Subject: Push-along treat toy for cats and small dogs

Hello,

We sell pet supplies and want a whale-shaped treat dispenser that the animal pushes about with nose or paw, and that pops treats out of the top as it rolls. It keeps bored indoor pets moving and makes them earn their food. We expect to sell 30,000 a year at an everyday price, so cost matters a great deal. Owners don't want batteries or charging.

It should hold 100 g of dry treats and throw about 3 g at a time, at least 50 mm clear of the top. We want a pop at least every 200 mm of travel, whichever way it is pushed, nose first or tail first, and at any speed up to half a metre a second. A cat must manage it, so the push should stay under 2 N. It will live on wood, laminate and tile.

For the shelf box, keep it within 235 mm long, 220 mm wide and 135 mm high, and under 450 g empty.

Pets will lean on it: allow 100 N from a paw on top in daily use, and 250 N from a person's hand without damage. It will be licked, and wiped with a wet cloth.

The owner should see how much food is left, and fill and clean the food side without tools. The pet must not get the lid off, and no loose piece may come out where the treats do. Everything that touches food must be suitable for it.

Please propose a design.

Regards

# The design

**What the brief comes down to**

The animal is the only source of power. A push of under 2 N has to store enough energy to throw 3 g of treats, and release it at any rolling speed and in both directions. The same light toy must grip a smooth floor and carry 250 N from above.

**Getting a throw out of a slow push**

| Way of delivering treats | Result |
|---|---|
| Wheel-driven disc that meters treats through a slot | Works both ways, but only drops treats |
| Plunger tied directly to a crank | At 0.5 m/s, a 48 mm wheel and 6 mm throw give 0.006 × 0.5/0.024 = 0.125 m/s, a hop of 0.8 mm |
| Stepped cam and spring | Throws well, but jams on its step when rolled backwards |
| **Crank, two opposed pawls and sprung plunger** | Same throw at any speed, both ways |

I take the last. The descending crank pin lands on one pawl's hook, draws the plunger down and slips off. The rising pin brushes the other pawl aside. Rolled the other way, the pawls change roles.

**Stroke and energy**

The crank is 4 mm wire with a 6 mm throw. The hook lies 1 mm above the axle line, so the pin meets it 3 mm above that line. It starts to slip off a hook tip 3 mm from the centreline, when the pin is 5.2 mm below. The round pin still presses on the tip for a moment, so the stroke is about 8.3 mm. The pin can never push more than 9.0 mm, and the plunger lands on its guide tubes at 9.6 mm, so it can't jam.

Two springs give 0.39 N/mm together: 0.85 N at rest and 4.1 N cocked. The energy is (0.85 + 4.1)/2 × 8.3 = 20.5 mJ. With about 8 g moving and 3 g of treats, that gives √(2 × 0.0205/0.011) = 1.9 m/s, or 190 mm of rise before losses. The lid's outlet is about 59 mm above the cap. A full bowl, though, puts 9.1 cm² × 3.9 cm × 0.5 g/ml = 18 g straight above the cap. A lift-out sleeve over the throat must hold all but about 3 g back; the gap at its foot has to be found by test.

**Push against grip**

Without friction the torque peaks at about 3.2 N × 5.2 mm = 17 N·mm. I estimate 24 to 31 N·mm with friction in the mechanism, still to be tested. At a 24 mm wheel radius the push is at most 31/24 = 1.3 N.

A push 60 mm up shifts weight to the leading roller, 65 mm ahead. At a grip of 0.4 and 3.9 N of weight, the wheels can take 0.4 × 3.9/(1 + 0.4 × 60/65) = 1.1 N, or 27 N·mm. That covers 24 but not 31. For 31 the tyre's TPE must grip at 1.3/(3.9 − 1.3 × 60/65) = 0.5 on all three floors. A 36 mm wheel would give only 20 N·mm and skid. The 48 mm wheel gives a pop every 151 mm, and its tyre is soft for grip.

**Wheels inside the whale**

The round body is 168 mm across. Two 29 mm wheels outside it would make 226 mm, over the limit. They stand in floor windows instead, 120 mm apart. A roller at nose and tail steadies the toy. The rollers sit 0.7 mm off the ground, so that the drive wheels always carry weight.

**Keeping crumbs out of the works**

A spring directly under the plunger's cap would stand in the crumbs. Here springs, legs and pawls lie in the dry case, and only the cap is in the food. Two legs run in floor tubes and the rod runs in the floor of the well, far enough apart to keep the plunger upright.

The bowl slopes at 34° and holds about 141 ml in its cone and 104 ml above, 245 ml in all, or 122 g at 0.5 g/ml. A sleeve 38 mm across, with the treats filled round it, takes 11.3 cm² × 3.9 cm × 0.5 g/ml = 22 g of room and keeps about 3 g inside, which leaves 122 − (22 − 3) = 103 g. With its rim 4 mm lower the bowl would hold 100 g without the sleeve, but only 100 − (20 − 3) = 83 g with it. The cap's edge runs about 0.4 to 0.5 mm off the wall. Crumbs that pass it fall into a closed trough. A quarter turn frees the cap for wiping. Four vents under it let the well breathe during a pop, and the silicone buffer that ends the stroke shuts them at rest.

**Carrying a hand's weight**

A flat 2 mm lid would sag by several millimetres under 250 N, so the lid is a dome: R120 crown on an R10 knuckle. I estimate 1.1 mm of sink and snap-through near 370 N, to be tested.

A hand in the middle puts 125 N on each wheel, 21 mm outside the bearing: 125 × 21/6.28 mm³ = 418 MPa in the crank, too much for S355. At the side of the lid it puts nearly twice that on one wheel. A stub on each hub therefore meets a rib of the upper shell after 0.5 mm and takes a share of the load. How much stress that leaves in the crank, with the hand in the middle and at the side, must be worked out before the moulds are released.

**Pieces and processes**

At 30,000 a year moulds pay for themselves, and they let bowl, well and posts be one piece. Most shapes are drafted along the pull.

| Piece | Count | Material | Process |
|---|---|---|---|
| Lower shell, upper shell | 1 each | ABS | injection moulded |
| Lid | 1 | clear copolyester | injection moulded, polished cavity |
| Crankshaft | 1 | steel S355, zinc plated | wire bent, ends pinched flat |
| Wheel hub | 2 | ABS | injection moulded |
| Tyre | 2 | TPE | moulded over the hub |
| Axle cap, roller, pawl | 2 each | acetal | injection moulded |
| Plunger | 1 | acetal | injection moulded, one side pin |
| Roller hood | 2 | ABS | injection moulded |
| Plunger cap | 1 | PP | injection moulded, two slides |
| Sleeve, not yet drawn | 1 | PP | injection moulded |
| Buffer | 1 | silicone | die-cut from 2.5 mm sheet |
| Spring | 2 | stainless 304 | coiled from 0.6 mm wire |
| Pivot pin | 1 | stainless 304 | headed, then riveted |

Acetal runs dry against steel, so nothing is greased near food. Bought parts are two 2.5 × 24 mm dowels and twelve 2.9 × 13 mm self-tapping screws, all one size. There are no cables or hoses.

**Assembly and service**

1. Mould the tyres over the hubs and press the hubs on the crank. Lay the set in its open saddles and screw on the caps.
2. Lay in the rollers on their pins and screw on the hoods.
3. With the plunger upside down, drop in the pawls and rivet the pin. Stretch on the buffer.
4. Place the springs and plunger, then the upper shell. Drive four screws from below.
5. Click in the cap and stand the sleeve over the throat; drop in the lid and twist it.

The owner removes only lid, sleeve and cap. With the cap out, four screws open the case for repair.

**Check against the brief**

| Target | Verdict |
|---|---|
| 235 × 220 × 135 mm | Met: 210 × 197 × 124 |
| Under 450 g | Met on estimate: 396 g before the sleeve, which may add 54 g |
| 100 g of treats | Not shown with the sleeve: 122 g without it, but only 103 g with a 38 mm one in, at a guessed 0.5 g/ml. The treats must be weighed; if they are lighter, rim and lid must rise |
| 3 g, 50 mm clear of the top | Not met with a full bowl, which lies on the cap and will damp the throw; to be tested with the sleeve |
| Pop every 200 mm, both ways, to 0.5 m/s | Met by geometry: 151 mm; grip and action at speed to be tested |
| Push under 2 N | 1.3 N by estimate; to be tested |
| Wood, laminate, tile | To be tested; at a grip below 0.5 the toy may skid |
| 100 N paw, 250 N hand | Open: stress in crank and roller pins to be settled first; then to be tested, also at the lid's rim |
| No batteries | Met |
| Food visible; filled and cleaned without tools | Met: clear lid, 20° twist, removable cap; wiping the narrow trough to be tested |
| Pet can't open the lid | To be tested; two detents, about 1 N·m by estimate |
| No loose piece through the outlet | Met: 34.1 mm cap, 33 mm outlet; a sleeve as wide as the 35 mm throat can't pass either |
| Licking and wet wiping | To be tested; water that gets inside drains to the roller windows |
| Suitable for food | To be tested on the grades bought |
| Everyday price | Not costed; pieces, moulds and assembly must be priced before release |

The rollers are the weak spot. A hand at the front or rear of the lid puts nearly all of its 250 N on one of them, and I estimate 370 MPa in its pin. Whether the dowel bears that stays open until its supplier states the yield strength. If that is too low, a 3 mm pin brings the stress down to 370 × (2.5/3)³ = 214 MPa; roller, hood and lower shell must then change with it, before their moulds are released.

**A full bowl still smothers the pop**

The model that follows has no sleeve and no grade for the tyre. The sleeve holds up release of the moulds for upper shell and lid. The TPE can change in the same mould, so it holds up only the first delivery.

design.py (build123d, millimetres) builds the pieces and their assembly, and ends with product, the parts list, where each made piece names the folder of its shop programs. Its other words: bodies: what moves as one, the first standing still; joins: how the copies of a body hold; joints: a tree, each at 0 in the pose drawn; holds_by: the pair that keeps a setting, or hand, or load; stops: copies that meet at the end of a range; followers: pushed along until they touch; rolls: how it runs on the floor; springs: their two ends; order: each copy with the way it comes from, and how far; show: about six seconds of the product at work; set: formed after fitting; along: threaded on before the wire is fixed; limbs: a latch, tab or flap that bends as part of its piece; carries: the load of its use; yearly: how many are made in a year; spec: the ratings, loads, sizes and flows of such a product; turn: leaves its place by turning; tools: tool points with their payload. Part 1 of 2:

FILE: design.py
"""A whale-shaped push-along treat dispenser.

The two wide wheels turn a crank. Once a turn its pin comes down on one pawl of the escapement, draws the plunger
down against its springs and slips off; the plunger then throws what lies on its cap out through the hole in the lid.
On its way up the pin brushes the other pawl aside. Rolled backward, the two pawls change roles.

Springs, guide legs and escapement lie in the dry case. Only the cap is in the food: a quarter turn frees it,
and the crumbs that have passed its edge are tipped and wiped out of the trough below.
"""

import functools
import math

from build123d import *


# ---- Heights above the ground. The nose points to -y, the drive axle lies along x.
FLOOR_Z = 6
SEAM_Z = 26
COLLAR_Z = 90  # top of the upper shell's outer skin
WALL = 2.5  # lower shell and seam
TOP_WALL = 2  # upper shell, bowl and lid
DECK_Z = FLOOR_Z + WALL
DRAFT = 1
RIB_DRAFT = 0.6
LEAD_IN = 0.4
ROOT_R = 0.8  # inside corners of the mouldings

# ---- Lines of the body
FLOOR_R = 78
BODY_R = 84
COLLAR_R = 70.5
STATIONS = {  # round the right half: bearing from the nose, radius of the flat floor, x and y of the seam
    "nose": [(0, FLOOR_R, 0, -100.3), (7, FLOOR_R, 12, -98.8), (15.5, FLOOR_R, 25.5, -93.3), (26, FLOOR_R, 40, -82.7),
             (36, FLOOR_R, 51.5, -70.6), (48.5, FLOOR_R, 63.5, -55.7), (60.5, FLOOR_R, 73.2, -40.8)],
    "flipper": [(69, FLOOR_R, 79.2, -30), (76.5, FLOOR_R, 85.3, -21), (86, FLOOR_R, 93, -7.4), (93, FLOOR_R, 97.2, 4),
                (98.5, FLOOR_R, 98.3, 13.5), (103.5, FLOOR_R, 95.8, 22.8), (108.5, FLOOR_R, 88.4, 29.5),
                (114, FLOOR_R, 80, 34.8), (120.5, FLOOR_R, 72.8, 42.3), (133.5, FLOOR_R, 61, 57.5)],
    "tail": [(147, FLOOR_R, 47, 69.5), (156, FLOOR_R, 38.6, 75.8), (161, 78.8, 36.5, 82), (164.2, 81.6, 38.2, 90.6),
             (166.3, 85, 38.9, 98), (168.5, 87.2, 35.4, 105.3), (170.6, 88, 29, 108.6), (172.6, 88, 22, 109.6),
             (175.2, 87.6, 13.2, 107.7), (178, 87.4, 5.6, 102.8), (180, 87.3, 0, 100.2)],
}
BELLY = [  # floor to seam: z, how far the plain side has run out, and the share reached by nose, flipper and tail
    (FLOOR_Z, 0, 0, 0, 0), (6.4, 1.1, 0, 0, 0.14), (8.3, 2.6, 0.07, 0, 0.45), (12.3, 3.7, 0.35, 0, 0.77),
    (16.5, 4.8, 0.68, 0.42, 0.94), (21, 5.7, 0.99, 0.99, 0.99), (SEAM_Z, BODY_R - FLOOR_R, 1, 1, 1)]
BACK = [  # seam to collar: z, radius of the plain side, ridge of the back, share of nose, flipper and tail
    (SEAM_Z, BODY_R, 0, 1, 1, 1), (31, 83.75, 0, 1, 0.995, 0.985), (38, 83.1, 3, 0.97, 0.5, 0.68),
    (44, 82.4, 12, 0.92, 0.04, 0.1), (59, 81, 5, 0.78, 0, 0), (78, 78, 1, 0.48, 0, 0),
    (89.5, 74.5, 0, 0.12, 0, 0), (COLLAR_Z, COLLAR_R, 0, 0, 0, 0)]
BACK_WALLS = [WALL, WALL, 2.3, 2.2, TOP_WALL, TOP_WALL, TOP_WALL, TOP_WALL]
RIDGE_FROM = 150  # bearing at which the back starts to run out into the tail
TONGUE_H, TONGUE_INSET, TONGUE_PLAY = 1.6, 1.35, 0.2  # lip joint
GATE_RING_D, GATE_PAD_D, GATE_RING_DEPTH = 7.2, 6, 0.3

# ---- Screws: ST2.9 pan head, cross recess, self-tapping
SCREW_D, SCREW_L, SCREW_HEAD_D, SCREW_HEAD_H = 2.9, 13, 5.5, 2.4
PILOT_D, CLEAR_D = 2.3, 3.3
SCREW_PITCH = 90
SCREW_WELL_D, SCREW_WELL_DRAFT, MOUTH_R = 8, 2, 0.6
SCREW_SEAT_Z = 28
SEAT_T = 2.2  # plastic under each screw head
TOWER_D, SOCKET_D, SOCKET_H = 12.4, 7.4, 2
POST_D, POST_PILOT_L, POST_CORE_D = 7, 12, 4.8  # posts of the upper shell
POST_Z = SCREW_SEAT_Z + SEAT_T
BOSS_D, CUP_D = 6.2, 6.4  # the top of a screw boss, and the floor of the cup that sits on it
RIB_T, BEARER_H, CROSS_RIB_H = 1.5, 15, 19
DRAIN_W = 2.5  # gaps through which water on the deck runs to the roller windows

# ---- Drive wheels and crank
WHEEL_D, TYRE_W, TRACK = 48, 29, 120
TYRE_T = 3
CROWN, SHOULDER_R = 0.25, 1
WHEEL_WINDOW, WINDOW_R, WINDOW_EDGE_R = (31, 41), 2, 0.4
AXLE_Z = WHEEL_D / 2
WHEEL_X = (TRACK - TYRE_W) / 2  # inboard face of a tyre
HUB_D, HUB_OUT, RIM_OUT = 8, 1.4, 0.2  # the boss and the rim stand out of the tyre's inboard face
RIM_T, WEB_T, SPOKES, SPOKE_T, KEY_D = 1.8, 2, 6, 1.5, 2
WIRE_D, THROW, CRANK_PIN_L, CRANK_ANGLE, CRANK_BEND_R = 4, 6, 12, 30, 8
CRANK_END = WHEEL_X + TYRE_W - WEB_T
FLAT_L, FLAT_W, FLAT_T, FLAT_RUN = 10, 1.96 * WIRE_D, 0.4 * WIRE_D, 1.2 * WIRE_D  # pinched ends that carry the torque
HUB_LONG, HUB_GRIP, HUB_SEAT_L, HUB_MOUTH_PLAY, SLOT_TAPER = 11.8, 0.08, 5, 0.3, 0.2  # the boss is oval round the flat, and pressed on it
SADDLE_X, SADDLE_D = 39, WIRE_D + 0.3
CAP_PITCH, CAP_W, CAP_CUP_H, CAP_ARCH_R = 17, 9.4, 2, 5.5
STUB_L, STUB_CORE_D = 7, 4.4  # on the outboard side of each hub
STUB_STOP_X, STUB_STOP_T, STUB_GAP = 76.2, 1.6, 0.5  # the rib that takes a heavy load off the crank

# ---- Rollers
ROLLER_D, ROLLER_W, ROLLER_Y = 22, 14.5, 65
ROLLER_WINDOW = (16.5, 23.5)
ROLLER_LIFT = 0.7  # the drive wheels always carry weight
ROLLER_Z = ROLLER_D / 2 + ROLLER_LIFT
ROLLER_HUB_D, ROLLER_T = 6, 1.8
PIN_D, PIN_PLAY = 2.5, 0.2
ROLLER_PIN_L, PIN_SEAT_W = 24, 5.2
HOOD_Z = ROLLER_Z + 0.45  # the top of the pin lies in a round seat of the hood
HOOD_T, HOOD_GAP, HOOD_PITCH, HOOD_CUP_H, HOOD_EAR_D, HOOD_BAR_W = 1.6, 1, 33, 8.3, 10, 4.2
GUSSET_SPAN, GUSSET_RUN, GUSSET_H, GUSSET_W = 26.6, 5, 2.3, 3  # from the hood's vault down to its ears

# ---- Bowl (245 ml) and lid
THROAT_Z, THROAT_R, BOWL_SLOPE, BOWL_R, LIP_Z, LIP_T = 66.5, 0.8, 34, 59, 104, 1.7
LEDGE_Z, RECESS_R, RECESS_T = 86, 69.3, 1.9
LID_R, BRIM_R, KNUCKLE_R, KNUCKLE_Z, CROWN_R = 64, 69, 10, 15, 120  # the crown is arched to carry a paw
OUTLET_D = 33  # too small for the plunger's cap to pass
LID_LEAD_IN = 0.8  # on brim, notches and nubs, and on the recess, tabs and pockets that they meet
TAB_ANGLES, TAB_HALF, TAB_R, TAB_GAP, LID_TURN = (60, 120, 240, 300), 6, 66, 0.35, 20  # twist lock
NOTCH_R, NOTCH_PLAY, RAMP_ANGLE, LUG_ANGLE, LUG_H = 65.6, 2, 3, 2.5, 2  # play, ramp and lug in degrees
LID_ENTRY = LID_TURN - NOTCH_PLAY  # the turn at which the notches lie squarely over the tabs
FINGER_ANGLES, FINGER_ROOT, FINGER_TIP, FINGER_SLIT = (0, 180), -13, 6, 1.3  # detents, in degrees
SLIT_R, FINGER_R, FINGER_H, FINGER_GAP = 64.7, 66, 5.5, 0.3
NUB_ANGLE, NUB_OUT, NUB_W, NUB_FLANK, NUB_PLAY = 4, 1, 1.2, 45, 0.25  # the two click over at about 1 N m
GRIP_ANGLES, GRIP_H = [side + step for side in (90, 270) for step in (-12, -6, 0, 6, 12)], 12

# ---- Escapement: sizes from the pivot
PIVOT_Z = AXLE_Z + 20.5  # the pawls' eyes clear the crank over the plunger's whole travel
PAWL_T, PAWL_GAP, PAWL_EYE_R, PAWL_SWING = 3, 0.1, 2.5, 35
PAWL_HUB_D, PAWL_HUB_H = 4.6, 0.8  # nests in the fork, in line with the pin's holes
HEEL_L, HEEL_RISE = 5.5, 2.8  # the heel bears on the plunger's flange
BOW_DROP = 12  # the pawl is bowed round the crank's circle
PALLET_DROP, PALLET_TIP, PALLET_LAND, PALLET_DEPTH = 19.5, 3, 0.8, 4.6
PIVOT_HOLE_D, PIVOT_HEAD_D, PIVOT_HEAD_H = PIN_D + 0.1, 4.2, 1.3
CLINCH_D, CLINCH_H, CLINCH_BORE_D, CLINCH_BORE_L = 3.8, 0.45, 1.6, 0.8  # the pin's hollow tail, rolled over

# ---- Plunger: its legs are guided at the height of the hooks and its rod in the well, 27 to 35 higher
TRAVEL = 9.6  # until it lands on the guide tubes; the crank cocks it by 8.3
FORK_W, FORK_DROP, CHEEK_T, CHEEK_W, NEST_PLAY = 6.6, 3.4, 2.5, 9, 0.3
CHEEK_X = FORK_W / 2 + CHEEK_T
FLANGE_D, FLANGE_T, ARM_W, ARM_T, PAD_D = 19.5, 1.6, 6.5, 2, 11
FLANGE_TOP, ARM_UNDER = HEEL_RISE + FLANGE_T, HEEL_RISE - ARM_T
LEG_X, LEG_Y, LEG_D, LEG_L, LEG_CORE_D, SPIGOT_D, SPIGOT_H = 7, 14.5, 3.8, 20.5, 1.8, 8, 1
TUBE_D, TUBE_BORE_D = 7, 4.3
TUBE_Z = PIVOT_Z + ARM_UNDER - SPIGOT_H - TRAVEL
ROD_D, ROD_BORE_D = 8.3, 5.2
BUFFER_T, BUFFER_BORE_D = 2.5, 7.8  # 30 Shore A, stretched on the rod; a dry pop squeezes it by a quarter, with 60 N
SPRING_D, SPRING_WIRE, SPRING_COILS, SPRING_FREE = 9.8, 0.6, 7.5, 39  # the pair: 0.39 N/mm, 0.85 N at rest, 4.1 N cocked
SPRING_FITTED = PIVOT_Z + ARM_UNDER - DECK_Z

# ---- Plunger's cap, and the well
DISC_D, DISC_T, DISH, DISC_RELIEF = 34.1, 1.5, 0.9, 0.3  # its sharp top edge runs 0.4 to 0.5 off the wall
DISC_Z = THROAT_Z - 0.6 - DISH - DISC_T  # its underside; at rest its edge lies just below the throat
FIN_L, FIN_H = 14, 4.5  # finger grip
STUD_D, STUD_L, STUD_SLIT, STUD_ROOT_L = 5.1, 9, 1.4, 2
BARB_SPAN, BARB_W, BARB_L, BARB_PLAY = 6, 3.4, 2.4, 0.1
POCKET_W = 4.9  # across the flats that cam the barbs in: narrower than the foot of the rod's bore
WELL_D, GUIDE_D, GUIDE_LEAD_IN = 34.7, ROD_D + 0.25, 0.7
ARM_GAP = 1.2  # over the plunger's arms, so that the buffer alone ends a pop
WELL_Z = PIVOT_Z + HEEL_RISE + ARM_GAP + TOP_WALL  # floor of the crumb trough
BUFFER_SEAT_Z = PIVOT_Z + FLANGE_TOP + BUFFER_T
TURRET_Z = DISC_Z - TRAVEL - 0.3
TURRET_R, TURRET_ROOM_R = (13, 11.4), (11.6, 10.3)  # outside and inside, each at its foot and its top
VENT_R, VENT_HALF = (5.9, 8.4), 36

CASE_SCREWS = [(sx * SCREW_PITCH / 2, sy * SCREW_PITCH / 2) for sy in (-1, 1) for sx in (-1, 1)]
CAP_SCREWS = [(sx * SADDLE_X, sy * CAP_PITCH / 2) for sx in (-1, 1) for sy in (-1, 1)]
HOOD_SCREWS = [(sx * HOOD_PITCH / 2, sy * ROLLER_Y) for sy in (-1, 1) for sx in (-1, 1)]
ROLLERS = [(0, -ROLLER_Y), (0, ROLLER_Y)]
LEGS = [(LEG_X, -LEG_Y), (-LEG_X, LEG_Y)]
ROWS = [(kind, *row) for kind, rows in enumerate(STATIONS.values()) for row in rows]
BEARINGS = [row[1] for row in ROWS]
UP = Vector(0, 0, 1)
ON_BASE = (Align.CENTER, Align.CENTER, Align.MIN)


def tan(degrees):
    return math.tan(math.radians(degrees))


def polar(radius, degrees):
    return Vector(radius * math.cos(math.radians(degrees)), radius * math.sin(math.radians(degrees)))


def level(z):
    return Plane.XY.offset(z)


def sector(inner, outer, start, end):
    """A piece of a ring about z, between two angles."""
    middle = (start + end) / 2
    return Face(Wire([
        Edge.make_line(polar(inner, start), polar(outer, start)),
        Edge.make_three_point_arc(polar(outer, start), polar(outer, middle), polar(outer, end)),
        Edge.make_line(polar(outer, end), polar(inner, end)),
        Edge.make_three_point_arc(polar(inner, end), polar(inner, middle), polar(inner, start))]))


def corners(sketch, *points):
    """The corners of a sketch that lie at the given points."""
    return [sketch.vertices().sort_by_distance((*point, 0))[0] for point in points]


def circles(part, z, *diameters):
    """The round edges of a part that lie at height z and have one of the given diameters."""
    edges = part.edges().filter_by(GeomType.CIRCLE).filter_by_position(Axis.Z, z - 0.01, z + 0.01)
    return [edge for edge in edges if any(abs(2 * edge.radius - d) < 0.02 for d in diameters)]


def lead_in(d, z, way, size=LEAD_IN):
    """The cone that chamfers a hole of diameter d whose mouth is at z and which runs up (1) or down (-1)."""
    return Solid.make_cone(d / 2 + size, d / 2 - size, 2 * size, Plane((0, 0, z), z_dir=(0, 0, way)))


def stack(*plans):
    """A solid with straight flanks through plans, each given as a height and a face."""
    return Solid.make_loft([(level(z) * plan).outer_wire() for z, plan in plans], ruled=True)


# ---------------------------------------------------------------- the skin of the whale

def fair(cage, t):
    """The point at t, 0 to 1, of the fair curve (a cubic B-spline) that a row of control points holds."""
    spans = len(cage) - 3
    knots = [0] * 3 + [k / spans for k in range(spans + 1)] + [1] * 3
    first = min(int(t * spans), spans - 1)
    points = cage[first:first + 4]
    for step in (1, 2, 3):
        lows, highs = knots[first + step:first + 4], knots[first + 4:]
        points = [a + (b - a) * ((t - low) / (high - low)) for a, b, low, high in zip(points, points[1:], lows, highs)]
    return points[0]


def headings(points):
    """The way in which a waterline runs at each station."""
    ways = [Vector(points[1].X / BEARINGS[1], 0)]
    for k in range(1, len(points) - 1):
        a, b = BEARINGS[k] - BEARINGS[k - 1], BEARINGS[k + 1] - BEARINGS[k]
        ways.append(((points[k] - points[k - 1]) * (b / a) + (points[k + 1] - points[k]) * (a / b)) / (a + b))
    return ways + [Vector(-points[-2].X / (BEARINGS[-1] - BEARINGS[-2]), 0)]


def waterline(points):
    """The closed line through the stations of the right half and their mirror images."""
    ways = headings(points)
    right = Edge.make_spline(points, [ways[0], ways[-1]], parameters=BEARINGS, scale=False)
    return Wire([right, right.mirror(Plane.YZ)])


def seam(inset, z):
    points = [Vector(x, y, z) for *_, x, y in ROWS]
    return [p - way.cross(UP).normalized() * inset for p, way in zip(points, headings(points))]


def set_in(levels, walls):
    """The levels between the first and the last, each moved inward by its wall."""
    inner = []
    for below, here, above, wall in zip(levels, levels[1:], levels[2:], walls[1:]):
        normals = [(way.cross(p - a).normalized(), way.cross(b - p).normalized())
                   for a, p, b, way in zip(below, here, above, headings(here))]
        inner.append([p - (m + n) * (wall / (1 + m.dot(n))) for p, (m, n) in zip(here, normals)])
    return inner


def skin(levels):
    count = 6 * (len(levels) - 3)
    return Solid.make_loft([waterline([fair(cage, k / count) for cage in zip(*levels)]) for k in range(count + 1)])


@functools.cache
def belly(share=0):
    """The body below the seam; with a share of the wall (1: all of it), the room inside."""
    levels = [[] for _ in BELLY]
    for kind, bearing, floor_r, x, y in ROWS:
        foot = polar(floor_r, bearing - 90)
        run = Vector(x, y) - foot
        for points, (z, side, *shares) in zip(levels, BELLY):
            points.append(foot + run.normalized() * (side + (run.length - BODY_R + FLOOR_R) * shares[kind]) + UP * z)
    if share:
        wall = share * WALL
        deck = [polar(floor_r - 0.7 * wall, bearing - 90) + UP * (FLOOR_Z + wall) for _, bearing, floor_r, *_ in ROWS]
        levels = [deck, *set_in(levels, [wall] * len(levels)), seam(wall, SEAM_Z + WALL)]
    return skin(levels)


@functools.cache
def back(share=0):
    """The body above the seam; with a share of the wall (1: all of it), the room inside."""
    levels = [[] for _ in BACK]
    for kind, bearing, _, x, y in ROWS:
        crest = math.sin(math.pi / 2 * max(bearing - RIDGE_FROM, 0) / (180 - RIDGE_FROM)) ** 2
        fin = Vector(x, y) - polar(BODY_R, bearing - 90)
        for points, (z, radius, ridge, *shares) in zip(levels, BACK):
            points.append(polar(radius + ridge * crest, bearing - 90) + fin * shares[kind] + UP * z)
    if share:
        walls = [share * wall for wall in BACK_WALLS]
        levels = [seam(walls[0] - 0.2, SEAM_Z - WALL), *set_in(levels, walls), [p - UP * walls[-1] for p in levels[-1]]]
    return skin(levels)


def lip_joint(*steps):
    """A plug that follows the seam: each step is an inset and a height above the seam."""
    return Solid.make_loft([waterline(seam(inset, SEAM_Z + rise)) for inset, rise in steps], ruled=True)


# ---------------------------------------------------------------- shells and lid

def bearers():
    """The ribs that carry the load from the saddles through the screw towers to the wall."""
    with BuildPart() as ribs:
        with BuildSketch(level(FLOOR_Z)):
            for x, y in CASE_SCREWS:
                boss = Vector(math.copysign(SADDLE_X, x), math.copysign(CAP_PITCH / 2, y))
                run = Vector(x, y) - boss
                with Locations((x, y)):
                    Rectangle(2 * run.length, RIB_T, rotation=math.degrees(math.atan2(run.Y, run.X)))
        extrude(amount=WALL + BEARER_H, taper=RIB_DRAFT)
        add(belly(0.5), mode=Mode.INTERSECT)
    return ribs.part


def make_lower_shell():
    tower_top = POST_Z + SOCKET_H
    boss_tops = ((CAP_SCREWS, AXLE_Z + CAP_CUP_H), (HOOD_SCREWS, HOOD_Z + HOOD_CUP_H))
    slot_w = PIN_D + PIN_PLAY
    with BuildPart() as shell:
        add(belly())
        add(lip_joint((TONGUE_INSET, 0), (TONGUE_INSET + 0.15, TONGUE_H - LEAD_IN), (TONGUE_INSET + 0.45, TONGUE_H)))
        add(belly(1), mode=Mode.SUBTRACT)

        # Screw towers, and the bosses for caps and hoods
        with BuildSketch(level(DECK_Z)), Locations(CASE_SCREWS):
            Circle(TOWER_D / 2)
        extrude(amount=tower_top - DECK_Z, taper=SCREW_WELL_DRAFT)
        feet = [BOSS_D + 2 * (top - DECK_Z) * tan(RIB_DRAFT) for _, top in boss_tops]
        for (spots, top), foot_d in zip(boss_tops, feet):
            with BuildSketch(level(DECK_Z)), Locations(spots):
                Circle(foot_d / 2)
            extrude(amount=top - DECK_Z, taper=RIB_DRAFT)
        fillet(circles(shell, DECK_Z, TOWER_D, *feet), ROOT_R)

        # Saddles of the crank: two ribs between each pair of bosses
        with BuildSketch(level(DECK_Z)), Locations((-SADDLE_X, 0), (SADDLE_X, 0)), GridLocations(BOSS_D - WALL, 0, 2, 1):
            Rectangle(RIB_T, CAP_PITCH)
        extrude(amount=AXLE_Z - DECK_Z, taper=RIB_DRAFT)
        with Locations((0, 0, AXLE_Z)):
            Cylinder(SADDLE_D / 2, 2 * WHEEL_X, rotation=(0, 90, 0), mode=Mode.SUBTRACT)

        # Guide tubes for the plunger's legs; a spring stands round each
        with BuildSketch(level(DECK_Z)), Locations(LEGS):
            Circle(TUBE_D / 2 + (TUBE_Z - DECK_Z) * tan(RIB_DRAFT))
        extrude(amount=TUBE_Z - DECK_Z, taper=RIB_DRAFT)
        fillet(circles(shell, TUBE_Z, TUBE_D), LEAD_IN)
        with BuildSketch(level(TUBE_Z)), Locations(LEGS):
            Circle(TUBE_BORE_D / 2)
        extrude(amount=DECK_Z - TUBE_Z, taper=RIB_DRAFT, mode=Mode.SUBTRACT)
        with Locations(LEGS):
            add(lead_in(TUBE_BORE_D, TUBE_Z, -1), mode=Mode.SUBTRACT)

        # Ribs along and across the floor, which carry saddles and rollers; a cross rib leaves a drain at each end
        add(bearers())
        with BuildSketch(level(DECK_Z)), GridLocations(0, SCREW_PITCH, 1, 2):
            Rectangle(SCREW_PITCH - TOWER_D - 2 * DRAIN_W, RIB_T)
        extrude(amount=CROSS_RIB_H, taper=RIB_DRAFT)

        # Rims round the roller windows, with a drain on the inboard side and the slots for the pins
        with BuildSketch(level(DECK_Z)):
            with Locations(ROLLERS):
                RectangleRounded(ROLLER_WINDOW[0] + 2 * HOOD_T, ROLLER_WINDOW[1] + 2 * HOOD_T, WINDOW_R + HOOD_T)
            Rectangle(2 * DRAIN_W, 2 * ROLLER_Y, mode=Mode.SUBTRACT)
        extrude(amount=HOOD_Z - DECK_Z, taper=DRAFT)
        with BuildSketch(level(DECK_Z)), Locations(ROLLERS):
            Rectangle(HOOD_PITCH - PILOT_D, PIN_SEAT_W)
        extrude(amount=HOOD_Z - DECK_Z, taper=DRAFT)
        with BuildSketch(Plane.YZ), Locations([(y, ROLLER_Z + PIN_D / 2) for _, y in ROLLERS]):
            SlotOverall(2 * PIN_D, slot_w, rotation=90)
        extrude(amount=ROLLER_PIN_L / 2 + PIN_PLAY, both=True, mode=Mode.SUBTRACT)

        # Windows, with rounded edges
        with BuildSketch(level(FLOOR_Z)), GridLocations(TRACK, 0, 2, 1):
            RectangleRounded(*WHEEL_WINDOW, WINDOW_R)
        extrude(amount=2 * WALL, mode=Mode.SUBTRACT)
        spread = (HOOD_Z - FLOOR_Z) * tan(DRAFT)
        with BuildSketch(level(HOOD_Z)), Locations(ROLLERS):
            RectangleRounded(ROLLER_WINDOW[0] + 2 * spread, ROLLER_WINDOW[1] + 2 * spread, WINDOW_R + spread)
        extrude(amount=FLOOR_Z - HOOD_Z, taper=DRAFT, mode=Mode.SUBTRACT)
        floor = shell.faces().filter_by(Plane.XY).sort_by(Axis.Z)[0]
        fillet([edge for window in floor.inner_wires() for edge in window.edges()], WINDOW_EDGE_R)

        # Screw wells with a rounded mouth; above each seat, the socket for a post of the upper shell
        with BuildSketch(level(FLOOR_Z)), Locations(CASE_SCREWS):
            Circle(SCREW_WELL_D / 2)
        extrude(amount=SCREW_SEAT_Z - FLOOR_Z, taper=SCREW_WELL_DRAFT, mode=Mode.SUBTRACT)
        fillet(circles(shell, FLOOR_Z, SCREW_WELL_D), MOUTH_R)
        with Locations([(x, y, tower_top) for x, y in CASE_SCREWS]):
            CounterBoreHole(CLEAR_D / 2, SOCKET_D / 2, SOCKET_H, SOCKET_H + SEAT_T)
            add(lead_in(SOCKET_D, 0, -1), mode=Mode.SUBTRACT)

        # Pilot holes, cored down to the floor
        for spots, top in boss_tops:
            with BuildSketch(level(top)), Locations(spots):
                Circle(PILOT_D / 2)
            extrude(amount=DECK_Z - top, taper=RIB_DRAFT, mode=Mode.SUBTRACT)
            with Locations(spots):
                add(lead_in(PILOT_D, top, -1), mode=Mode.SUBTRACT)

        # Ring round the sprue
        with BuildSketch(Plane.XZ), Locations(((GATE_RING_D + GATE_PAD_D) / 4, FLOOR_Z)):
            Trapezoid((GATE_RING_D - GATE_PAD_D) / 2, GATE_RING_DEPTH, 65, align=(Align.CENTER, Align.MIN))
        revolve(axis=Axis.Z, mode=Mode.SUBTRACT)
    return shell.part


def hopper(wall, reach):
    """Turret, well, bowl and ledge as one filled body, its underside lying a wall below their upper face, out to reach."""
    short = TOP_WALL - wall
    well_r, lip_r = WELL_D / 2 + wall, BOWL_R + LIP_T * short / TOP_WALL
    turret = [(0, BUFFER_SEAT_Z + short), (TURRET_ROOM_R[1] + short / 2, BUFFER_SEAT_Z + short), (TURRET_ROOM_R[0] + short / 2, WELL_Z - wall)]
    throat = (well_r + (THROAT_Z - WELL_Z) * tan(RIB_DRAFT), THROAT_Z - wall * tan(45 - BOWL_SLOPE / 2))
    brink = (lip_r - 0.1, throat[1] + (lip_r - throat[0]) * tan(BOWL_SLOPE))
    ledge = [(lip_r, LEDGE_Z - wall), (reach, LEDGE_Z - wall), (reach + 0.1, COLLAR_Z - 1), (RECESS_R - 1, COLLAR_Z - 1)]
    with BuildPart() as body:
        with BuildSketch(Plane.XZ) as section:
            Polygon(*turret, (well_r, WELL_Z - wall), throat, brink, *ledge, (RECESS_R - 1, LIP_Z), (0, LIP_Z), align=None)
            fillet(corners(section, brink), 0.5)
        revolve(axis=Axis.Z)
    return body.part


def tab(angle):
    """A tab of the twist lock, chamfered along its top edges."""
    lead = math.degrees(LID_LEAD_IN / TAB_R)
    root = RECESS_R + LID_LEAD_IN + 0.3
    plan = sector(TAB_R, root, angle - TAB_HALF, angle + TAB_HALF)
    top = sector(TAB_R + LID_LEAD_IN, root, angle - TAB_HALF + lead, angle + TAB_HALF - lead)
    return stack((LEDGE_Z + TOP_WALL + TAB_GAP, plan), (COLLAR_Z - LID_LEAD_IN, plan), (COLLAR_Z, top))


def tab_window(angle):
    """The opening in the ledge through which the underside of a tab is formed."""
    return stack((LEDGE_Z - TOP_WALL - 0.1, sector(TAB_R - 0.6, RECESS_R + 0.4, angle - TAB_HALF - 0.5, angle + TAB_HALF + 0.5)),
                 (LEDGE_Z + TOP_WALL + TAB_GAP, sector(TAB_R - 0.3, RECESS_R + 0.3, angle - TAB_HALF - 0.2, angle + TAB_HALF + 0.2)))


def stub_stops():
    """A rib over the stub of each wheel. It stands clear, until a heavy load on that side bends the crank a little."""
    foot, top = AXLE_Z + HUB_D / 2 + STUB_GAP, LEDGE_Z - 2 * TOP_WALL
    growth = (top - foot) * tan(RIB_DRAFT)
    with BuildPart() as ribs:
        with BuildSketch(level(top)), GridLocations(2 * STUB_STOP_X + TYRE_W, 0, 2, 1):
            Rectangle(TYRE_W + 2 * growth, STUB_STOP_T + 2 * growth)
        extrude(amount=foot - top, taper=RIB_DRAFT)
        add(back(0.5), mode=Mode.INTERSECT)
    return ribs.part


def nub(play, spread=0):
    """The plan of a detent's nub on the +x side of the brim; with play, that of its seat, wider by spread each way."""
    crest, root = BRIM_R + NUB_OUT + play, BRIM_R - 0.3
    half = NUB_W / 2 + play / 2 + spread
    flare = half + (crest - root) / tan(NUB_FLANK)
    return Face(Wire.make_polygon([(root, -flare), (crest, -half), (crest, half), (root, flare)]))


def nub_pocket():
    """The wide, flared seat into which a nub drops as the lid is laid on."""
    spread = BRIM_R * tan(NOTCH_PLAY)
    return stack((LEDGE_Z, nub(NUB_PLAY, spread)), (COLLAR_Z - LID_LEAD_IN, nub(NUB_PLAY + 0.05, spread)),
                 (COLLAR_Z + 0.1, nub(NUB_PLAY + LID_LEAD_IN, spread)))


def make_upper_shell():
    turret_top, trough = (TURRET_R[1], TURRET_Z), [(TURRET_R[0], WELL_Z), (WELL_D / 2, WELL_Z)]
    throat = (WELL_D / 2 + (THROAT_Z - WELL_Z) * tan(RIB_DRAFT), THROAT_Z)
    brink = (BOWL_R, THROAT_Z + (BOWL_R - throat[0]) * tan(BOWL_SLOPE))
    lip_top = [(BOWL_R + 0.2, LIP_Z), (BOWL_R + LIP_T - 0.2, LIP_Z)]
    mouth_r = RECESS_R + LID_LEAD_IN + 0.2
    recess = [(RECESS_R, LEDGE_Z), (RECESS_R + 0.05, COLLAR_Z - LID_LEAD_IN), (mouth_r, COLLAR_Z + 0.15), (mouth_r, LIP_Z + 1)]
    post_top, rib_top = LEDGE_Z - TOP_WALL / 2, brink[1] - TOP_WALL / 2
    with BuildPart() as shell:
        add(back())
        add(back(1), mode=Mode.SUBTRACT)
        add(stub_stops())
        rebate = TONGUE_INSET - TONGUE_PLAY
        add(lip_joint((rebate, 0), (rebate + 0.2, TONGUE_H + TONGUE_PLAY)), mode=Mode.SUBTRACT)
        with Locations((0, 0, LEDGE_Z)):
            Cylinder(LID_R, LIP_Z - LEDGE_Z, align=ON_BASE, mode=Mode.SUBTRACT)
        add(hopper(TOP_WALL, RECESS_R + RECESS_T))

        # Posts for the case screws, and a rib from each to the well
        with BuildSketch(level(post_top)), Locations(CASE_SCREWS):
            Circle(POST_D / 2 + (post_top - POST_Z) * tan(RIB_DRAFT))
        extrude(amount=POST_Z - post_top, taper=RIB_DRAFT)
        post_r = math.hypot(*CASE_SCREWS[0])
        with BuildSketch(level(rib_top)), PolarLocations((post_r + WELL_D / 2) / 2, 4, 45):
            Rectangle(post_r - WELL_D / 2, RIB_T + 0.2)
        extrude(amount=THROAT_Z - 6 - rib_top, taper=RIB_DRAFT)

        # Turret and crumb trough, well, bowl and the lid's recess
        with BuildSketch(Plane.XZ) as bowl:
            Polygon((0, TURRET_Z), turret_top, *trough, throat, brink, *lip_top, (BOWL_R + LIP_T, LEDGE_Z), *recess, (0, LIP_Z + 1), align=None)
            fillet(corners(bowl, turret_top, *trough), ROOT_R)
            fillet(corners(bowl, throat), THROAT_R)
            fillet(corners(bowl, brink), TOP_WALL)
            fillet(corners(bowl, *lip_top), 0.6)
        revolve(axis=Axis.Z, mode=Mode.SUBTRACT)

        # Each post is cored from above, under the lid's brim, down to its pilot hole
        with BuildSketch(level(LEDGE_Z)), Locations(CASE_SCREWS):
            Circle(POST_CORE_D / 2)
        extrude(amount=POST_Z + POST_PILOT_L - LEDGE_Z, taper=RIB_DRAFT, mode=Mode.SUBTRACT)
        with BuildSketch(level(POST_Z)), Locations(CASE_SCREWS):
            Circle(PILOT_D / 2)
        extrude(amount=POST_PILOT_L, taper=RIB_DRAFT, mode=Mode.SUBTRACT)
        with Locations(CASE_SCREWS):
            add(lead_in(PILOT_D, POST_Z, 1), mode=Mode.SUBTRACT)

        # In the turret's top, under the cap: the rod's guide, and the vents through which the well breathes during a pop.
        # At rest the buffer lies against them from below and shuts the well.
        with BuildSketch(level(BUFFER_SEAT_Z)) as openings:
            add([sector(*VENT_R, angle - VENT_HALF, angle + VENT_HALF) for angle in range(45, 360, 90)])
            fillet(openings.vertices(), ROOT_R)
            Circle(GUIDE_D / 2)
        extrude(amount=TURRET_Z - BUFFER_SEAT_Z, mode=Mode.SUBTRACT)
        add(lead_in(GUIDE_D, BUFFER_SEAT_Z, 1, GUIDE_LEAD_IN), mode=Mode.SUBTRACT)

        # Twist lock: four tabs, and for each detent of the lid a pocket where it goes in and a seat where it is locked
        add([tab(angle) for angle in TAB_ANGLES])
        add([tab_window(angle) for angle in TAB_ANGLES], mode=Mode.SUBTRACT)
        add([nub_pocket().rotate(Axis.Z, angle + NUB_ANGLE + LID_ENTRY) for angle in FINGER_ANGLES], mode=Mode.SUBTRACT)
        with BuildSketch(level(COLLAR_Z)):
            add([nub(NUB_PLAY).rotate(Axis.Z, angle + NUB_ANGLE) for angle in FINGER_ANGLES])
        extrude(amount=LEDGE_Z - COLLAR_Z, taper=RIB_DRAFT, mode=Mode.SUBTRACT)
    return shell.part


def dome_section(wall):
    """Half the section of the lid's dome, filled, a wall inside its outer face."""
    knuckle = Vector(LID_R - KNUCKLE_R, KNUCKLE_Z)
    crown = Vector(0, KNUCKLE_Z - math.sqrt((CROWN_R - KNUCKLE_R) ** 2 - knuckle.X ** 2))
    start = knuckle + polar(KNUCKLE_R - wall, 2 * DRAFT)
    blend = crown + (knuckle - crown).normalized() * (CROWN_R - wall)
    foot, top = Vector(start.X + start.Y * tan(2 * DRAFT), 0), crown + Vector(0, CROWN_R - wall)
    with BuildSketch() as section:
        with BuildLine():
            Polyline(top, (0, 0), foot, start)
            RadiusArc(start, blend, wall - KNUCKLE_R)
            RadiusArc(blend, top, wall - CROWN_R)
        make_face()
    return section.sketch


def brim_block(inner, outer, start, end, height):
    """A drafted piece of a ring that stands on the lid's brim."""
    lean = height * tan(DRAFT)
    turn = math.degrees(lean / outer)
    return stack((TOP_WALL, sector(inner, outer, start, end)), (TOP_WALL + height, sector(inner + lean, outer - lean, start + turn, end - turn)))


def notch(angle):
    """The gap in the brim that passes a tab: flared below, with a ramp above that draws the brim under the tab."""
    lead, past = math.degrees(LID_LEAD_IN / NOTCH_R), BRIM_R + 2
    start, end = (angle - LID_ENTRY + side * (TAB_HALF + NOTCH_PLAY) for side in (-1, 1))
    plan = sector(NOTCH_R, past, start, end)
    return stack((0, sector(NOTCH_R - LID_LEAD_IN, past, start - lead, end + lead)), (LID_LEAD_IN, plan),
                 (TOP_WALL - 0.6, plan), (TOP_WALL, sector(NOTCH_R, past, start, end + RAMP_ANGLE)))


def brim_chamfer():
    """The ring that is taken off under the edge of the brim and its nubs."""
    reach = NUB_OUT + 0.2
    with BuildPart() as ring:
        with BuildSketch(Plane.XZ):
            Polygon((BRIM_R - LID_LEAD_IN, 0), (BRIM_R + reach, 0), (BRIM_R + reach, LID_LEAD_IN + reach), align=None)
        revolve(axis=Axis.Z)
    return ring.part


def finger_reliefs():
    """The gaps that keep the detent fingers off the ledge."""
    plans = [sector(SLIT_R + 0.5, BRIM_R + 2, angle + FINGER_ROOT - LUG_ANGLE, angle + FINGER_TIP + FINGER_SLIT / 2) for angle in FINGER_ANGLES]
    return [Solid.extrude(plan, UP * FINGER_GAP) for plan in plans]


def make_lid():
    with BuildPart() as lid:
        # Brim, with a notch for each tab and two springy detent fingers
        with BuildSketch():
            Circle(BRIM_R)
            for angle in FINGER_ANGLES:
                add(sector(SLIT_R, FINGER_R, angle + FINGER_ROOT, angle + FINGER_TIP + FINGER_SLIT), mode=Mode.SUBTRACT)
                add(sector(SLIT_R, BRIM_R + 2, angle + FINGER_TIP, angle + FINGER_TIP + FINGER_SLIT), mode=Mode.SUBTRACT)
        extrude(amount=TOP_WALL)
        add([notch(angle) for angle in TAB_ANGLES], mode=Mode.SUBTRACT)
        for angle in FINGER_ANGLES:  # the fingers stand higher than the brim, each on a buttress of the dome
            root = angle + FINGER_ROOT
            add(brim_block(FINGER_R, BRIM_R, root - 2 * LUG_ANGLE, angle + FINGER_TIP, FINGER_H - TOP_WALL))
            add(brim_block(LID_R - 1, FINGER_R + 1, root - LUG_ANGLE, root, FINGER_H - TOP_WALL))
        with BuildSketch():
            add([nub(0).rotate(Axis.Z, angle + NUB_ANGLE) for angle in FINGER_ANGLES])
        extrude(amount=FINGER_H, taper=RIB_DRAFT)
        add(finger_reliefs(), mode=Mode.SUBTRACT)
        add(brim_chamfer(), mode=Mode.SUBTRACT)

        # Lugs that meet the tabs at both ends of the turn
        for angle in TAB_ANGLES:
            for start in (angle + TAB_HALF, angle - LID_TURN - TAB_HALF - LUG_ANGLE):
                add(brim_block(NOTCH_R, BRIM_R - 0.5, start, start + LUG_ANGLE, LUG_H))

        # Finger ribs, and the dome with its round-edged outlet
        with BuildSketch(level(TOP_WALL)):
            with Locations([Location(polar(LID_R - 1, angle), angle) for angle in GRIP_ANGLES]):
                RectangleRounded(4.8, TOP_WALL, 0.9)
        extrude(amount=GRIP_H, taper=DRAFT)
        fillet(lid.edges().group_by(Axis.Z)[-1], 0.6)
        revolve(Plane.XZ * dome_section(TOP_WALL / 2), Axis.Z, mode=Mode.SUBTRACT)
        with BuildSketch(Plane.XZ) as dome:
            add(dome_section(0))
            add(dome_section(TOP_WALL), mode=Mode.SUBTRACT)
            Rectangle(OUTLET_D, CROWN_R, mode=Mode.SUBTRACT)
            fillet(dome.vertices().group_by(Axis.X)[0], 0.8)
        revolve(axis=Axis.Z)
    return lid.part


# ---------------------------------------------------------------- wheel set

def make_crankshaft():
    knee = CRANK_PIN_L / 2 + CRANK_BEND_R * tan(CRANK_ANGLE / 2)
    flat_x = CRANK_END - FLAT_L
    round_x = flat_x - FLAT_RUN
    right = [(knee, -THROW), (knee + THROW / tan(CRANK_ANGLE), 0), (round_x, 0)]
    with BuildPart() as end:
        with BuildSketch(Plane.YZ.offset(round_x)):
            with BuildLine():
                for start in range(45, 360, 90):
                    CenterArc((0, 0), WIRE_D / 2, start, 90)
            make_face()
        with BuildSketch(Plane.YZ.offset(flat_x)) as flat:
            Rectangle(FLAT_T, FLAT_W)
        loft(ruled=True)
        extrude(flat.sketch, amount=FLAT_L)
    with BuildPart() as crank:
        with BuildLine(Plane.XZ):
            FilletPolyline(*[(-x, z) for x, z in reversed(right)], *right, radius=CRANK_BEND_R)
        with BuildSketch(Plane.YZ.offset(-round_x)):
            Circle(WIRE_D / 2)
        sweep()
        add([end.part, end.part.rotate(Axis.Z, 180)])
    return crank.part


def hub_bore(d, play):
    """The section that takes the round wire between two arcs, d across, and passes its flat end with play."""
    half, corner = d / 2, Vector(FLAT_W + play, FLAT_T + play + SLOT_TAPER) / 2
    touch = polar(half, math.degrees(math.atan2(corner.Y, corner.X) + math.acos(half / corner.length)))
    right = [touch, corner, Vector(corner.X, -corner.Y), Vector(touch.X, -touch.Y)]
    edges = [Edge.make_line(a, b) for a, b in zip(right, right[1:])] + [Edge.make_three_point_arc(right[-1], (0, -half), -touch)]
    return Face(Wire(edges + [edge.rotate(Axis.Z, 180) for edge in edges]))


def wheel_drum():
    """The outside of a wheel hub, filled: a drum with half-round keys that the tyre is moulded round."""
    drum_r = WHEEL_D / 2 - TYRE_T
    with BuildPart() as drum:
        with BuildSketch(level(-RIM_OUT)):
            Circle(drum_r)
        extrude(amount=TYRE_W + RIM_OUT, taper=DRAFT)
        with BuildSketch(level(-RIM_OUT)), PolarLocations(drum_r - 0.4, SPOKES, 180 / SPOKES):
            Circle(KEY_D / 2)
        extrude(amount=TYRE_W - WEB_T, taper=DRAFT)
    return drum.part


def make_wheel_hub():
    inner_r = WHEEL_D / 2 - TYRE_T - RIM_T
    web_z = TYRE_W - WEB_T
    with BuildPart() as hub:
        add(wheel_drum())
        with BuildSketch(level(-RIM_OUT)):  # cored from the inboard side
            Circle(inner_r)
        extrude(amount=web_z + RIM_OUT, taper=DRAFT, mode=Mode.SUBTRACT)
        fillet(hub.edges().filter_by(GeomType.CIRCLE).filter_by(lambda edge: edge.is_closed and abs(edge.center().Z - web_z) < 0.01), ROOT_R)
        for z in (-HUB_OUT, web_z):
            growth = (z + HUB_OUT) * tan(RIB_DRAFT)
            with BuildSketch(level(z)):
                Ellipse(HUB_LONG / 2 + growth, HUB_D / 2 + growth)
        loft(ruled=True)
        with BuildSketch(level(web_z)), PolarLocations((inner_r + HUB_D / 2) / 2, SPOKES, 0):
            Rectangle(inner_r - HUB_D / 2 + 1, SPOKE_T)
        extrude(amount=4 - web_z, taper=RIB_DRAFT)
        with BuildSketch(level(TYRE_W)):  # hollow stub
            Circle(HUB_D / 2)
            Circle(STUB_CORE_D / 2, mode=Mode.SUBTRACT)
        extrude(amount=STUB_L, taper=RIB_DRAFT)
        fillet(circles(hub, TYRE_W, HUB_D), ROOT_R)
        # Blind bore: a seat grips the round wire, and a slot beyond it the flat end
        slot_z, seat_end, seat_d = web_z - FLAT_L + LEAD_IN, web_z - FLAT_L - FLAT_RUN, WIRE_D - HUB_GRIP
        flare = HUB_MOUTH_PLAY + 2 * LEAD_IN
        add(stack((-HUB_OUT, hub_bore(WIRE_D + flare, flare)), (LEAD_IN - HUB_OUT, hub_bore(WIRE_D + HUB_MOUTH_PLAY, HUB_MOUTH_PLAY)),
                  (seat_end - HUB_SEAT_L, hub_bore(seat_d, 0.14)), (seat_end, hub_bore(seat_d, 0.03)),
                  (slot_z, hub_bore(seat_d - 0.2, -HUB_GRIP))), mode=Mode.SUBTRACT)
        for z, wider in ((slot_z, SLOT_TAPER), (web_z, 0)):  # tight on the edges all the way, and on the faces toward the tip
            with BuildSketch(level(z)):
                Rectangle(FLAT_W - HUB_GRIP, FLAT_T - HUB_GRIP + wider)
        loft(ruled=True, mode=Mode.SUBTRACT)
        with BuildSketch(level(slot_z)):  # lead-in of the slot
            Rectangle(WIRE_D + 1, FLAT_T + 2 * LEAD_IN)
        extrude(amount=1, taper=30, mode=Mode.SUBTRACT)
    return hub.part


def tread(d, width):
    """A crowned drum with rounded shoulders, about z and centred."""
    edge = d / 2 - CROWN
    with BuildPart() as drum:
        with BuildSketch(Plane.XZ) as section:
            with BuildLine():
                ThreePointArc((edge, -width / 2), (d / 2, 0), (edge, width / 2))
                Polyline((edge, width / 2), (0, width / 2), (0, -width / 2), (edge, -width / 2))
            make_face()
            fillet(corners(section, (edge, -width / 2), (edge, width / 2)), SHOULDER_R)
        revolve(axis=Axis.Z)
    return drum.part


def make_tyre():
    with BuildPart() as tyre:
        with Locations((0, 0, TYRE_W / 2)):
            add(tread(WHEEL_D, TYRE_W))
        add(wheel_drum(), mode=Mode.SUBTRACT)
    return tyre.part


def cup(depth):
    """The hollow in a cap that sits on a boss, with the hole for its screw."""
    mouth_d = CUP_D + 2 * depth * tan(DRAFT)
    with BuildPart() as hollow:
        with BuildSketch():
            Circle(mouth_d / 2)
        extrude(amount=depth, taper=DRAFT)
        Cylinder(CLEAR_D / 2, depth + SEAT_T, align=ON_BASE)
        add(lead_in(mouth_d - 0.2, 0, 1))
    return hollow.part


def make_axle_cap():
    with BuildPart() as cap:
        with BuildSketch():
            SlotCenterToCenter(CAP_PITCH + 1, CAP_W, rotation=90)
        extrude(amount=CAP_ARCH_R + 1, taper=DRAFT)
        with BuildSketch(Plane.YZ):  # flat under the screws, arched over the journal
            Rectangle(2 * CAP_PITCH, 2 * (CAP_CUP_H + SEAT_T))
            Circle(CAP_ARCH_R)
        extrude(amount=CAP_W, both=True, mode=Mode.INTERSECT)
        with GridLocations(0, CAP_PITCH, 1, 2):
            add(cup(CAP_CUP_H), mode=Mode.SUBTRACT)
        Cylinder(SADDLE_D / 2, CAP_W + 1, rotation=(0, 90, 0), mode=Mode.SUBTRACT)
    return cap.part


# ---------------------------------------------------------------- rollers

def make_roller():
    inner_r, bore_d = ROLLER_D / 2 - ROLLER_T - CROWN, PIN_D + PIN_PLAY
    with BuildPart() as roller:
        add(tread(ROLLER_D, ROLLER_W))
        for side in (1, -1):  # cored from both sides down to a middle web
            face, web = side * ROLLER_W / 2, side * ROLLER_T / 2
            roots = [(inner_r - 0.1, web), (ROLLER_HUB_D / 2 + 0.1, web)]
            with BuildSketch(Plane.XZ) as cores:
                Polygon((ROLLER_HUB_D / 2, face), (inner_r, face), *roots, align=None)
                fillet(corners(cores, *roots), ROOT_R)
            revolve(axis=Axis.Z, mode=Mode.SUBTRACT)
        # A parallel bore: under load it bears on the pin at both its ends, next to the pin's seats
        Cylinder(bore_d / 2, ROLLER_W, mode=Mode.SUBTRACT)
        chamfer([edge for side in (1, -1) for edge in circles(roller, side * ROLLER_W / 2, bore_d)], 0.3)
    return roller.part


def hood_vault(wall):
    """The vault over a roller, filled, a wall outside the room that it leaves."""
    radius = ROLLER_D / 2 + HOOD_GAP + wall
    with BuildPart() as vault:
        with BuildSketch():
            Rectangle(ROLLER_WINDOW[0] + 0.4 + 2 * wall, 3 * radius)
        extrude(amount=radius + 1, taper=DRAFT)
        with Locations((0, 0, ROLLER_Z - HOOD_Z)):
            Cylinder(radius, HOOD_PITCH, rotation=(0, 90, 0), mode=Mode.INTERSECT)
        fillet(vault.edges().filter_by(GeomType.LINE, reverse=True), ROOT_R + wall)
    return vault.part

def make_roller_hood():
    with BuildPart() as hood:
        add(hood_vault(HOOD_T))
        with BuildSketch(), GridLocations(HOOD_PITCH, 0, 2, 1):
            Circle(HOOD_EAR_D / 2)
        extrude(amount=HOOD_CUP_H + SEAT_T, taper=DRAFT)
        for width, height in ((HOOD_BAR_W, WALL), (PIN_D + 1, HOOD_CUP_H + SEAT_T)):  # the bar that holds the pin down, and its rib
            with BuildSketch():
                Rectangle(HOOD_PITCH, width)
            extrude(amount=height, taper=DRAFT)
        # A gusset from the vault down to each ear
        with BuildSketch(level(HOOD_CUP_H + SEAT_T)):
            Rectangle(GUSSET_SPAN, GUSSET_W)
        with BuildSketch(level(HOOD_CUP_H + SEAT_T + GUSSET_H)):
            Rectangle(GUSSET_SPAN - 2 * GUSSET_RUN, GUSSET_W - 2 * GUSSET_H * tan(DRAFT))
        loft()
        with Locations((0, 0, ROLLER_Z - HOOD_Z - PIN_PLAY / 4)):
            Cylinder(PIN_D / 2 + PIN_PLAY / 4, HOOD_PITCH, rotation=(0, 90, 0), mode=Mode.SUBTRACT)
        add(hood_vault(0), mode=Mode.SUBTRACT)
        with GridLocations(HOOD_PITCH, 0, 2, 1):
            add(cup(HOOD_CUP_H), mode=Mode.SUBTRACT)
    return hood.part


# ---------------------------------------------------------------- popper

def barb_pockets():
    """The upper part of the rod's bore is round; this oval part below it takes the barbs of the cap."""
    ledge = DISC_Z - STUD_L - PIVOT_Z
    growth = 2 * (ledge - HEEL_RISE) * tan(RIB_DRAFT)
    with BuildPart() as pockets:
        with BuildSketch(level(HEEL_RISE)):
            SlotOverall(BARB_SPAN + 2 * BARB_PLAY + growth, POCKET_W + growth, rotation=90)
        extrude(amount=ledge - HEEL_RISE, taper=RIB_DRAFT)
    return pockets.part


def make_plunger():  # its origin is the pivot
    rod_top = DISC_Z - PIVOT_Z
    nest_d = PAWL_HUB_D + NEST_PLAY
    with BuildPart() as plunger:
        # The fork's cheeks, each with a groove that leads the hub of a pawl to the pin's hole
        with BuildSketch(level(HEEL_RISE)), GridLocations(FORK_W + CHEEK_T, 0, 2, 1):
            Rectangle(CHEEK_T, CHEEK_W)
        extrude(amount=-HEEL_RISE - FORK_DROP, taper=RIB_DRAFT)
        fillet(plunger.edges().filter_by(Axis.X).group_by(Axis.Z)[0], ROOT_R)
        with BuildSketch(Plane.YZ):
            Circle(nest_d / 2)
            Polygon((-nest_d / 2, 0), (-nest_d / 2 - LEAD_IN, -FORK_DROP), (nest_d / 2 + LEAD_IN, -FORK_DROP), (nest_d / 2, 0), align=None)
        extrude(amount=FORK_W / 2 + PAWL_HUB_H, both=True, mode=Mode.SUBTRACT)
        Cylinder(PIVOT_HOLE_D / 2, FLANGE_D, rotation=(0, 90, 0), mode=Mode.SUBTRACT)

        # Flange: the buffer lies on it, and the pawls stop against its underside. On it stands the rod
        tip = (ROD_D / 2 - (rod_top - FLANGE_TOP) * tan(RIB_DRAFT), rod_top)
        with BuildSketch(Plane.XZ) as section:
            Polygon((0, HEEL_RISE), (FLANGE_D / 2, HEEL_RISE), (FLANGE_D / 2 - FLANGE_T * tan(DRAFT), FLANGE_TOP), (ROD_D / 2, FLANGE_TOP),
                    tip, (0, rod_top), align=None)
            chamfer(corners(section, tip), LEAD_IN)
        revolve(axis=Axis.Z)

        # An arm from each cheek to a spring's pad and spigot, and to the leg that runs in a guide tube
        with BuildSketch(level(HEEL_RISE)):
            with Locations(Rot(0, 0, 0), Rot(0, 0, 180)), Locations((FORK_W / 2 + 0.2, -LEG_Y)):
                Rectangle(ARM_W, LEG_Y - FORK_DROP, align=(Align.MIN, Align.MIN))
            with Locations(LEGS):
                Circle(PAD_D / 2)
        extrude(amount=-ARM_T)
        with BuildSketch(level(ARM_UNDER)), Locations(LEGS):
            Circle(SPIGOT_D / 2)
        extrude(amount=-SPIGOT_H, taper=10 * DRAFT)
        with BuildSketch(level(ARM_UNDER)), Locations(LEGS):
            Circle(LEG_D / 2)
        extrude(amount=-LEG_L, taper=RIB_DRAFT)
        chamfer(plunger.edges().group_by(Axis.Z)[0], LEAD_IN)
        fillet(circles(plunger, ARM_UNDER - SPIGOT_H, LEG_D - 2 * SPIGOT_H * tan(RIB_DRAFT)), LEAD_IN)
        with BuildSketch(level(HEEL_RISE)), Locations(LEGS):  # each leg's root is cored from above
            Circle(LEG_CORE_D / 2)
        extrude(amount=-ARM_T - SPIGOT_H, taper=DRAFT, mode=Mode.SUBTRACT)

        # Socket for the cap's stud
        with BuildSketch(level(rod_top)):
            Circle(ROD_BORE_D / 2)
        extrude(amount=-STUD_L, taper=RIB_DRAFT, mode=Mode.SUBTRACT)
        add([lead_in(ROD_BORE_D, rod_top, -1), barb_pockets()], mode=Mode.SUBTRACT)
    return plunger.part


def make_plunger_cap():  # its origin is the middle of its underside
    seat_r, edge_r = ROD_D / 2, DISC_D / 2
    barb_z = -STUD_L - BARB_PLAY
    tip_z = barb_z - BARB_L
    with BuildPart() as cap:
        # A dished disc with a finger grip. It is cut back under its edge, so that grit which passes the edge falls clear
        with BuildSketch(Plane.XZ):
            Polygon((0, 0), (seat_r, 0), (edge_r - DISC_RELIEF, DISH), (edge_r, DISH + DISC_T), (seat_r, DISC_T), (0, DISC_T), align=None)
        revolve(axis=Axis.Z)
        with BuildSketch(level(DISC_T)):
            SlotOverall(FIN_L, DISC_T + 0.2)
        extrude(amount=FIN_H, taper=DRAFT)
        fillet(cap.edges().group_by(Axis.Z)[-1], 0.5)

        # Split stud. Its barbs are square on top, so that no pull frees them; a quarter turn cams them in
        with BuildSketch():
            Circle(STUD_D / 2)
        extrude(amount=tip_z, taper=RIB_DRAFT)
        with BuildSketch(level(barb_z)):
            SlotOverall(BARB_SPAN, BARB_W, rotation=90)
        barbs = extrude(amount=-0.5)
        extrude(barbs.faces().sort_by(Axis.Z)[0], amount=BARB_L - 0.5, taper=25)
        chamfer(cap.edges().group_by(Axis.Z)[0], 0.3)
        with BuildSketch(Plane.YZ) as slit:
            roots = [(side * STUD_SLIT / 2, -STUD_ROOT_L) for side in (1, -1)]
            Polygon(*roots, *[(side * (STUD_SLIT / 2 + 0.1), tip_z) for side in (-1, 1)], align=None)
            fillet(corners(slit, *roots), 0.6)
        extrude(amount=STUD_D, both=True, mode=Mode.SUBTRACT)
    return cap.part


def make_buffer():
    with BuildPart() as buffer:
        with BuildSketch():
            Circle(FLANGE_D / 2)
            Circle(BUFFER_BORE_D / 2, mode=Mode.SUBTRACT)
        extrude(amount=BUFFER_T)
    return buffer.part


def make_pawl():  # it lies in xy with its pivot at the origin and hangs toward -y
    bow = Vector(0, -BOW_DROP)
    inner_r = BOW_DROP - PAWL_EYE_R
    outer_r = HEEL_RISE + BOW_DROP * math.cos(math.radians(PAWL_SWING))
    heel = [(-HEEL_L, HEEL_RISE / 2), (-HEEL_L, HEEL_RISE), (1.5 - HEEL_L, HEEL_RISE)]  # meets the flange when the pawl hangs
    shoulder = bow + polar(outer_r, 90 - PAWL_SWING)  # meets it when the pawl is swung out
    under_eye = polar(PAWL_EYE_R, 225)
    tip, crook = (PALLET_TIP, -PALLET_DROP), (inner_r, -PALLET_DROP)
    ramp = (PALLET_TIP + PALLET_DEPTH - PALLET_LAND, -PALLET_DROP - PALLET_DEPTH)
    chin = (outer_r, ramp[1])
    with BuildPart() as pawl:
        with BuildSketch() as outline:
            with BuildLine():
                Polyline(under_eye, *heel, (PAWL_EYE_R * tan(PAWL_SWING / 2), PAWL_EYE_R), shoulder)
                RadiusArc(shoulder, (outer_r, -BOW_DROP), outer_r)
                Polyline((outer_r, -BOW_DROP), chin, ramp, (PALLET_TIP, -PALLET_DROP - PALLET_LAND), tip, crook, (inner_r, -BOW_DROP))
                RadiusArc((inner_r, -BOW_DROP), (0, -PAWL_EYE_R), -inner_r)
                RadiusArc((0, -PAWL_EYE_R), under_eye, PAWL_EYE_R)
            make_face()
            fillet(corners(outline, chin), 3)
            fillet(corners(outline, crook, ramp), ROOT_R)
            fillet(corners(outline, tip), 0.3)
        extrude(amount=PAWL_T / 2, both=True)
        with BuildSketch(level(PAWL_T / 2)):
            Circle(PAWL_HUB_D / 2)
        extrude(amount=PAWL_HUB_H)
        Hole((PIN_D + PIN_PLAY) / 2)
        chamfer([edge for z in (-PAWL_T / 2, PAWL_T / 2 + PAWL_HUB_H) for edge in circles(pawl, z, PIN_D + PIN_PLAY)], 0.3)
    return pawl.part


def make_pivot_pin():  # a semi-tubular rivet as set; its origin is under the head
    grip = 2 * CHEEK_X
    neck, rims = (PIN_D / 2, 0), [(PIVOT_HEAD_D / 2, 0), (PIVOT_HEAD_D / 2, PIVOT_HEAD_H)]
    roll = [(CLINCH_BORE_D / 2, -grip - CLINCH_H), (CLINCH_D / 2, -grip - CLINCH_H)]
    with BuildPart() as pin:
        with BuildSketch(Plane.XZ) as section:
            Polygon((0, CLINCH_BORE_L - grip), (CLINCH_BORE_D / 2, CLINCH_BORE_L - grip), *roll, (CLINCH_D / 2, -grip), (PIN_D / 2, -grip),
                    neck, *rims, (0, PIVOT_HEAD_H), align=None)
            fillet(corners(section, neck, *rims, *roll), 0.2)
        revolve(axis=Axis.Z)
    return pin.part


def make_spring():
    with BuildPart() as spring:
        with BuildSketch():
            Circle(SPRING_D / 2)
            Circle(SPRING_D / 2 - SPRING_WIRE, mode=Mode.SUBTRACT)
        extrude(amount=SPRING_FITTED)
    return spring.part


# ---------------------------------------------------------------- bought parts

def make_roller_pin():
    with BuildPart() as pin:
        Cylinder(PIN_D / 2, ROLLER_PIN_L, align=ON_BASE)
        chamfer(pin.edges().filter_by(GeomType.CIRCLE), PIN_D / 10)
    return pin.part


def make_screw():
    recess_w, recess_t, recess_depth = 3.2, 0.8, 1.7
    with BuildPart() as screw:
        with BuildSketch(Plane.XZ):
            with BuildLine():
                rim, crest = (SCREW_HEAD_D / 2, SCREW_HEAD_H / 2), (recess_w / 2, SCREW_HEAD_H)
                Polyline(crest, (0, SCREW_HEAD_H), (0, -SCREW_L), (0.3, -SCREW_L), (SCREW_D / 2, 0.8 * SCREW_D - SCREW_L),
                         (SCREW_D / 2, 0), (SCREW_HEAD_D / 2, 0), rim)
                RadiusArc(rim, crest, -1.5)
            make_face()
        revolve(axis=Axis.Z)
        for across in (Plane.XZ, Plane.YZ):
            with BuildSketch(across), Locations((0, SCREW_HEAD_H)):
                Polygon((-recess_w / 2, 0), (-recess_t / 2, -recess_depth), (recess_t / 2, -recess_depth), (recess_w / 2, 0), align=None)
            extrude(amount=recess_t / 2, both=True, mode=Mode.SUBTRACT)
    return screw.part


if __name__ == "__main__":
    hub, tyre, cap = make_wheel_hub(), make_tyre(), make_axle_cap()
    roller, roller_pin, hood = make_roller(), make_roller_pin(), make_roller_hood()
    pawl, spring, screw = make_pawl(), make_spring(), make_screw()
    wheel_places = [Location((side * WHEEL_X, 0, AXLE_Z), (0, side * 90, 0)) for side in (-1, 1)]
    pawl_places = [Location(Plane((side * (PAWL_T + PAWL_GAP) / 2, 0, PIVOT_Z), (0, side, 0), (side, 0, 0))) for side in (-1, 1)]
    assembly = Compound(children=[
        Location((0, 0, 0)) * make_lower_shell(),  # Lower shell-1
        Location((0, 0, 0)) * make_upper_shell(),  # Upper shell-1
        Location((0, 0, LEDGE_Z)) * make_lid(),  # Lid-1
        Location((0, 0, AXLE_Z)) * make_crankshaft(),  # Crankshaft-1
        *[place * hub for place in wheel_places],  # Wheel hub
        *[place * tyre for place in wheel_places],  # Tyre
        *[Location((side * SADDLE_X, 0, AXLE_Z)) * cap for side in (-1, 1)],  # Axle cap
        *[Location((x, y, ROLLER_Z), (0, 90, 0)) * roller for x, y in ROLLERS],  # Roller
        *[Location((x - ROLLER_PIN_L / 2, y, ROLLER_Z), (0, 90, 0)) * roller_pin for x, y in ROLLERS],  # Roller pin
        *[Location((x, y, HOOD_Z)) * hood for x, y in ROLLERS],  # Roller hood
        *[Location((x, y, DECK_Z)) * spring for x, y in LEGS],  # Spring
        Location((0, 0, PIVOT_Z)) * make_plunger(),  # Plunger-1
        Location((0, 0, PIVOT_Z + FLANGE_TOP)) * make_buffer(),  # Buffer-1
        Location((0, 0, DISC_Z)) * make_plunger_cap(),  # Plunger cap-1
        *[place * pawl for place in pawl_places],  # Escapement pawl
        Location((CHEEK_X, 0, PIVOT_Z), (0, 90, 0)) * make_pivot_pin(),  # Pivot pin-1
        *[Location((x, y, SCREW_SEAT_Z), (180, 0, 0)) * screw for x, y in CASE_SCREWS],  # Case screw
        *[Location((x, y, AXLE_Z + CAP_CUP_H + SEAT_T)) * screw for x, y in CAP_SCREWS],  # Cap screw
        *[Location((x, y, HOOD_Z + HOOD_CUP_H + SEAT_T)) * screw for x, y in HOOD_SCREWS],  # Hood screw
    ])
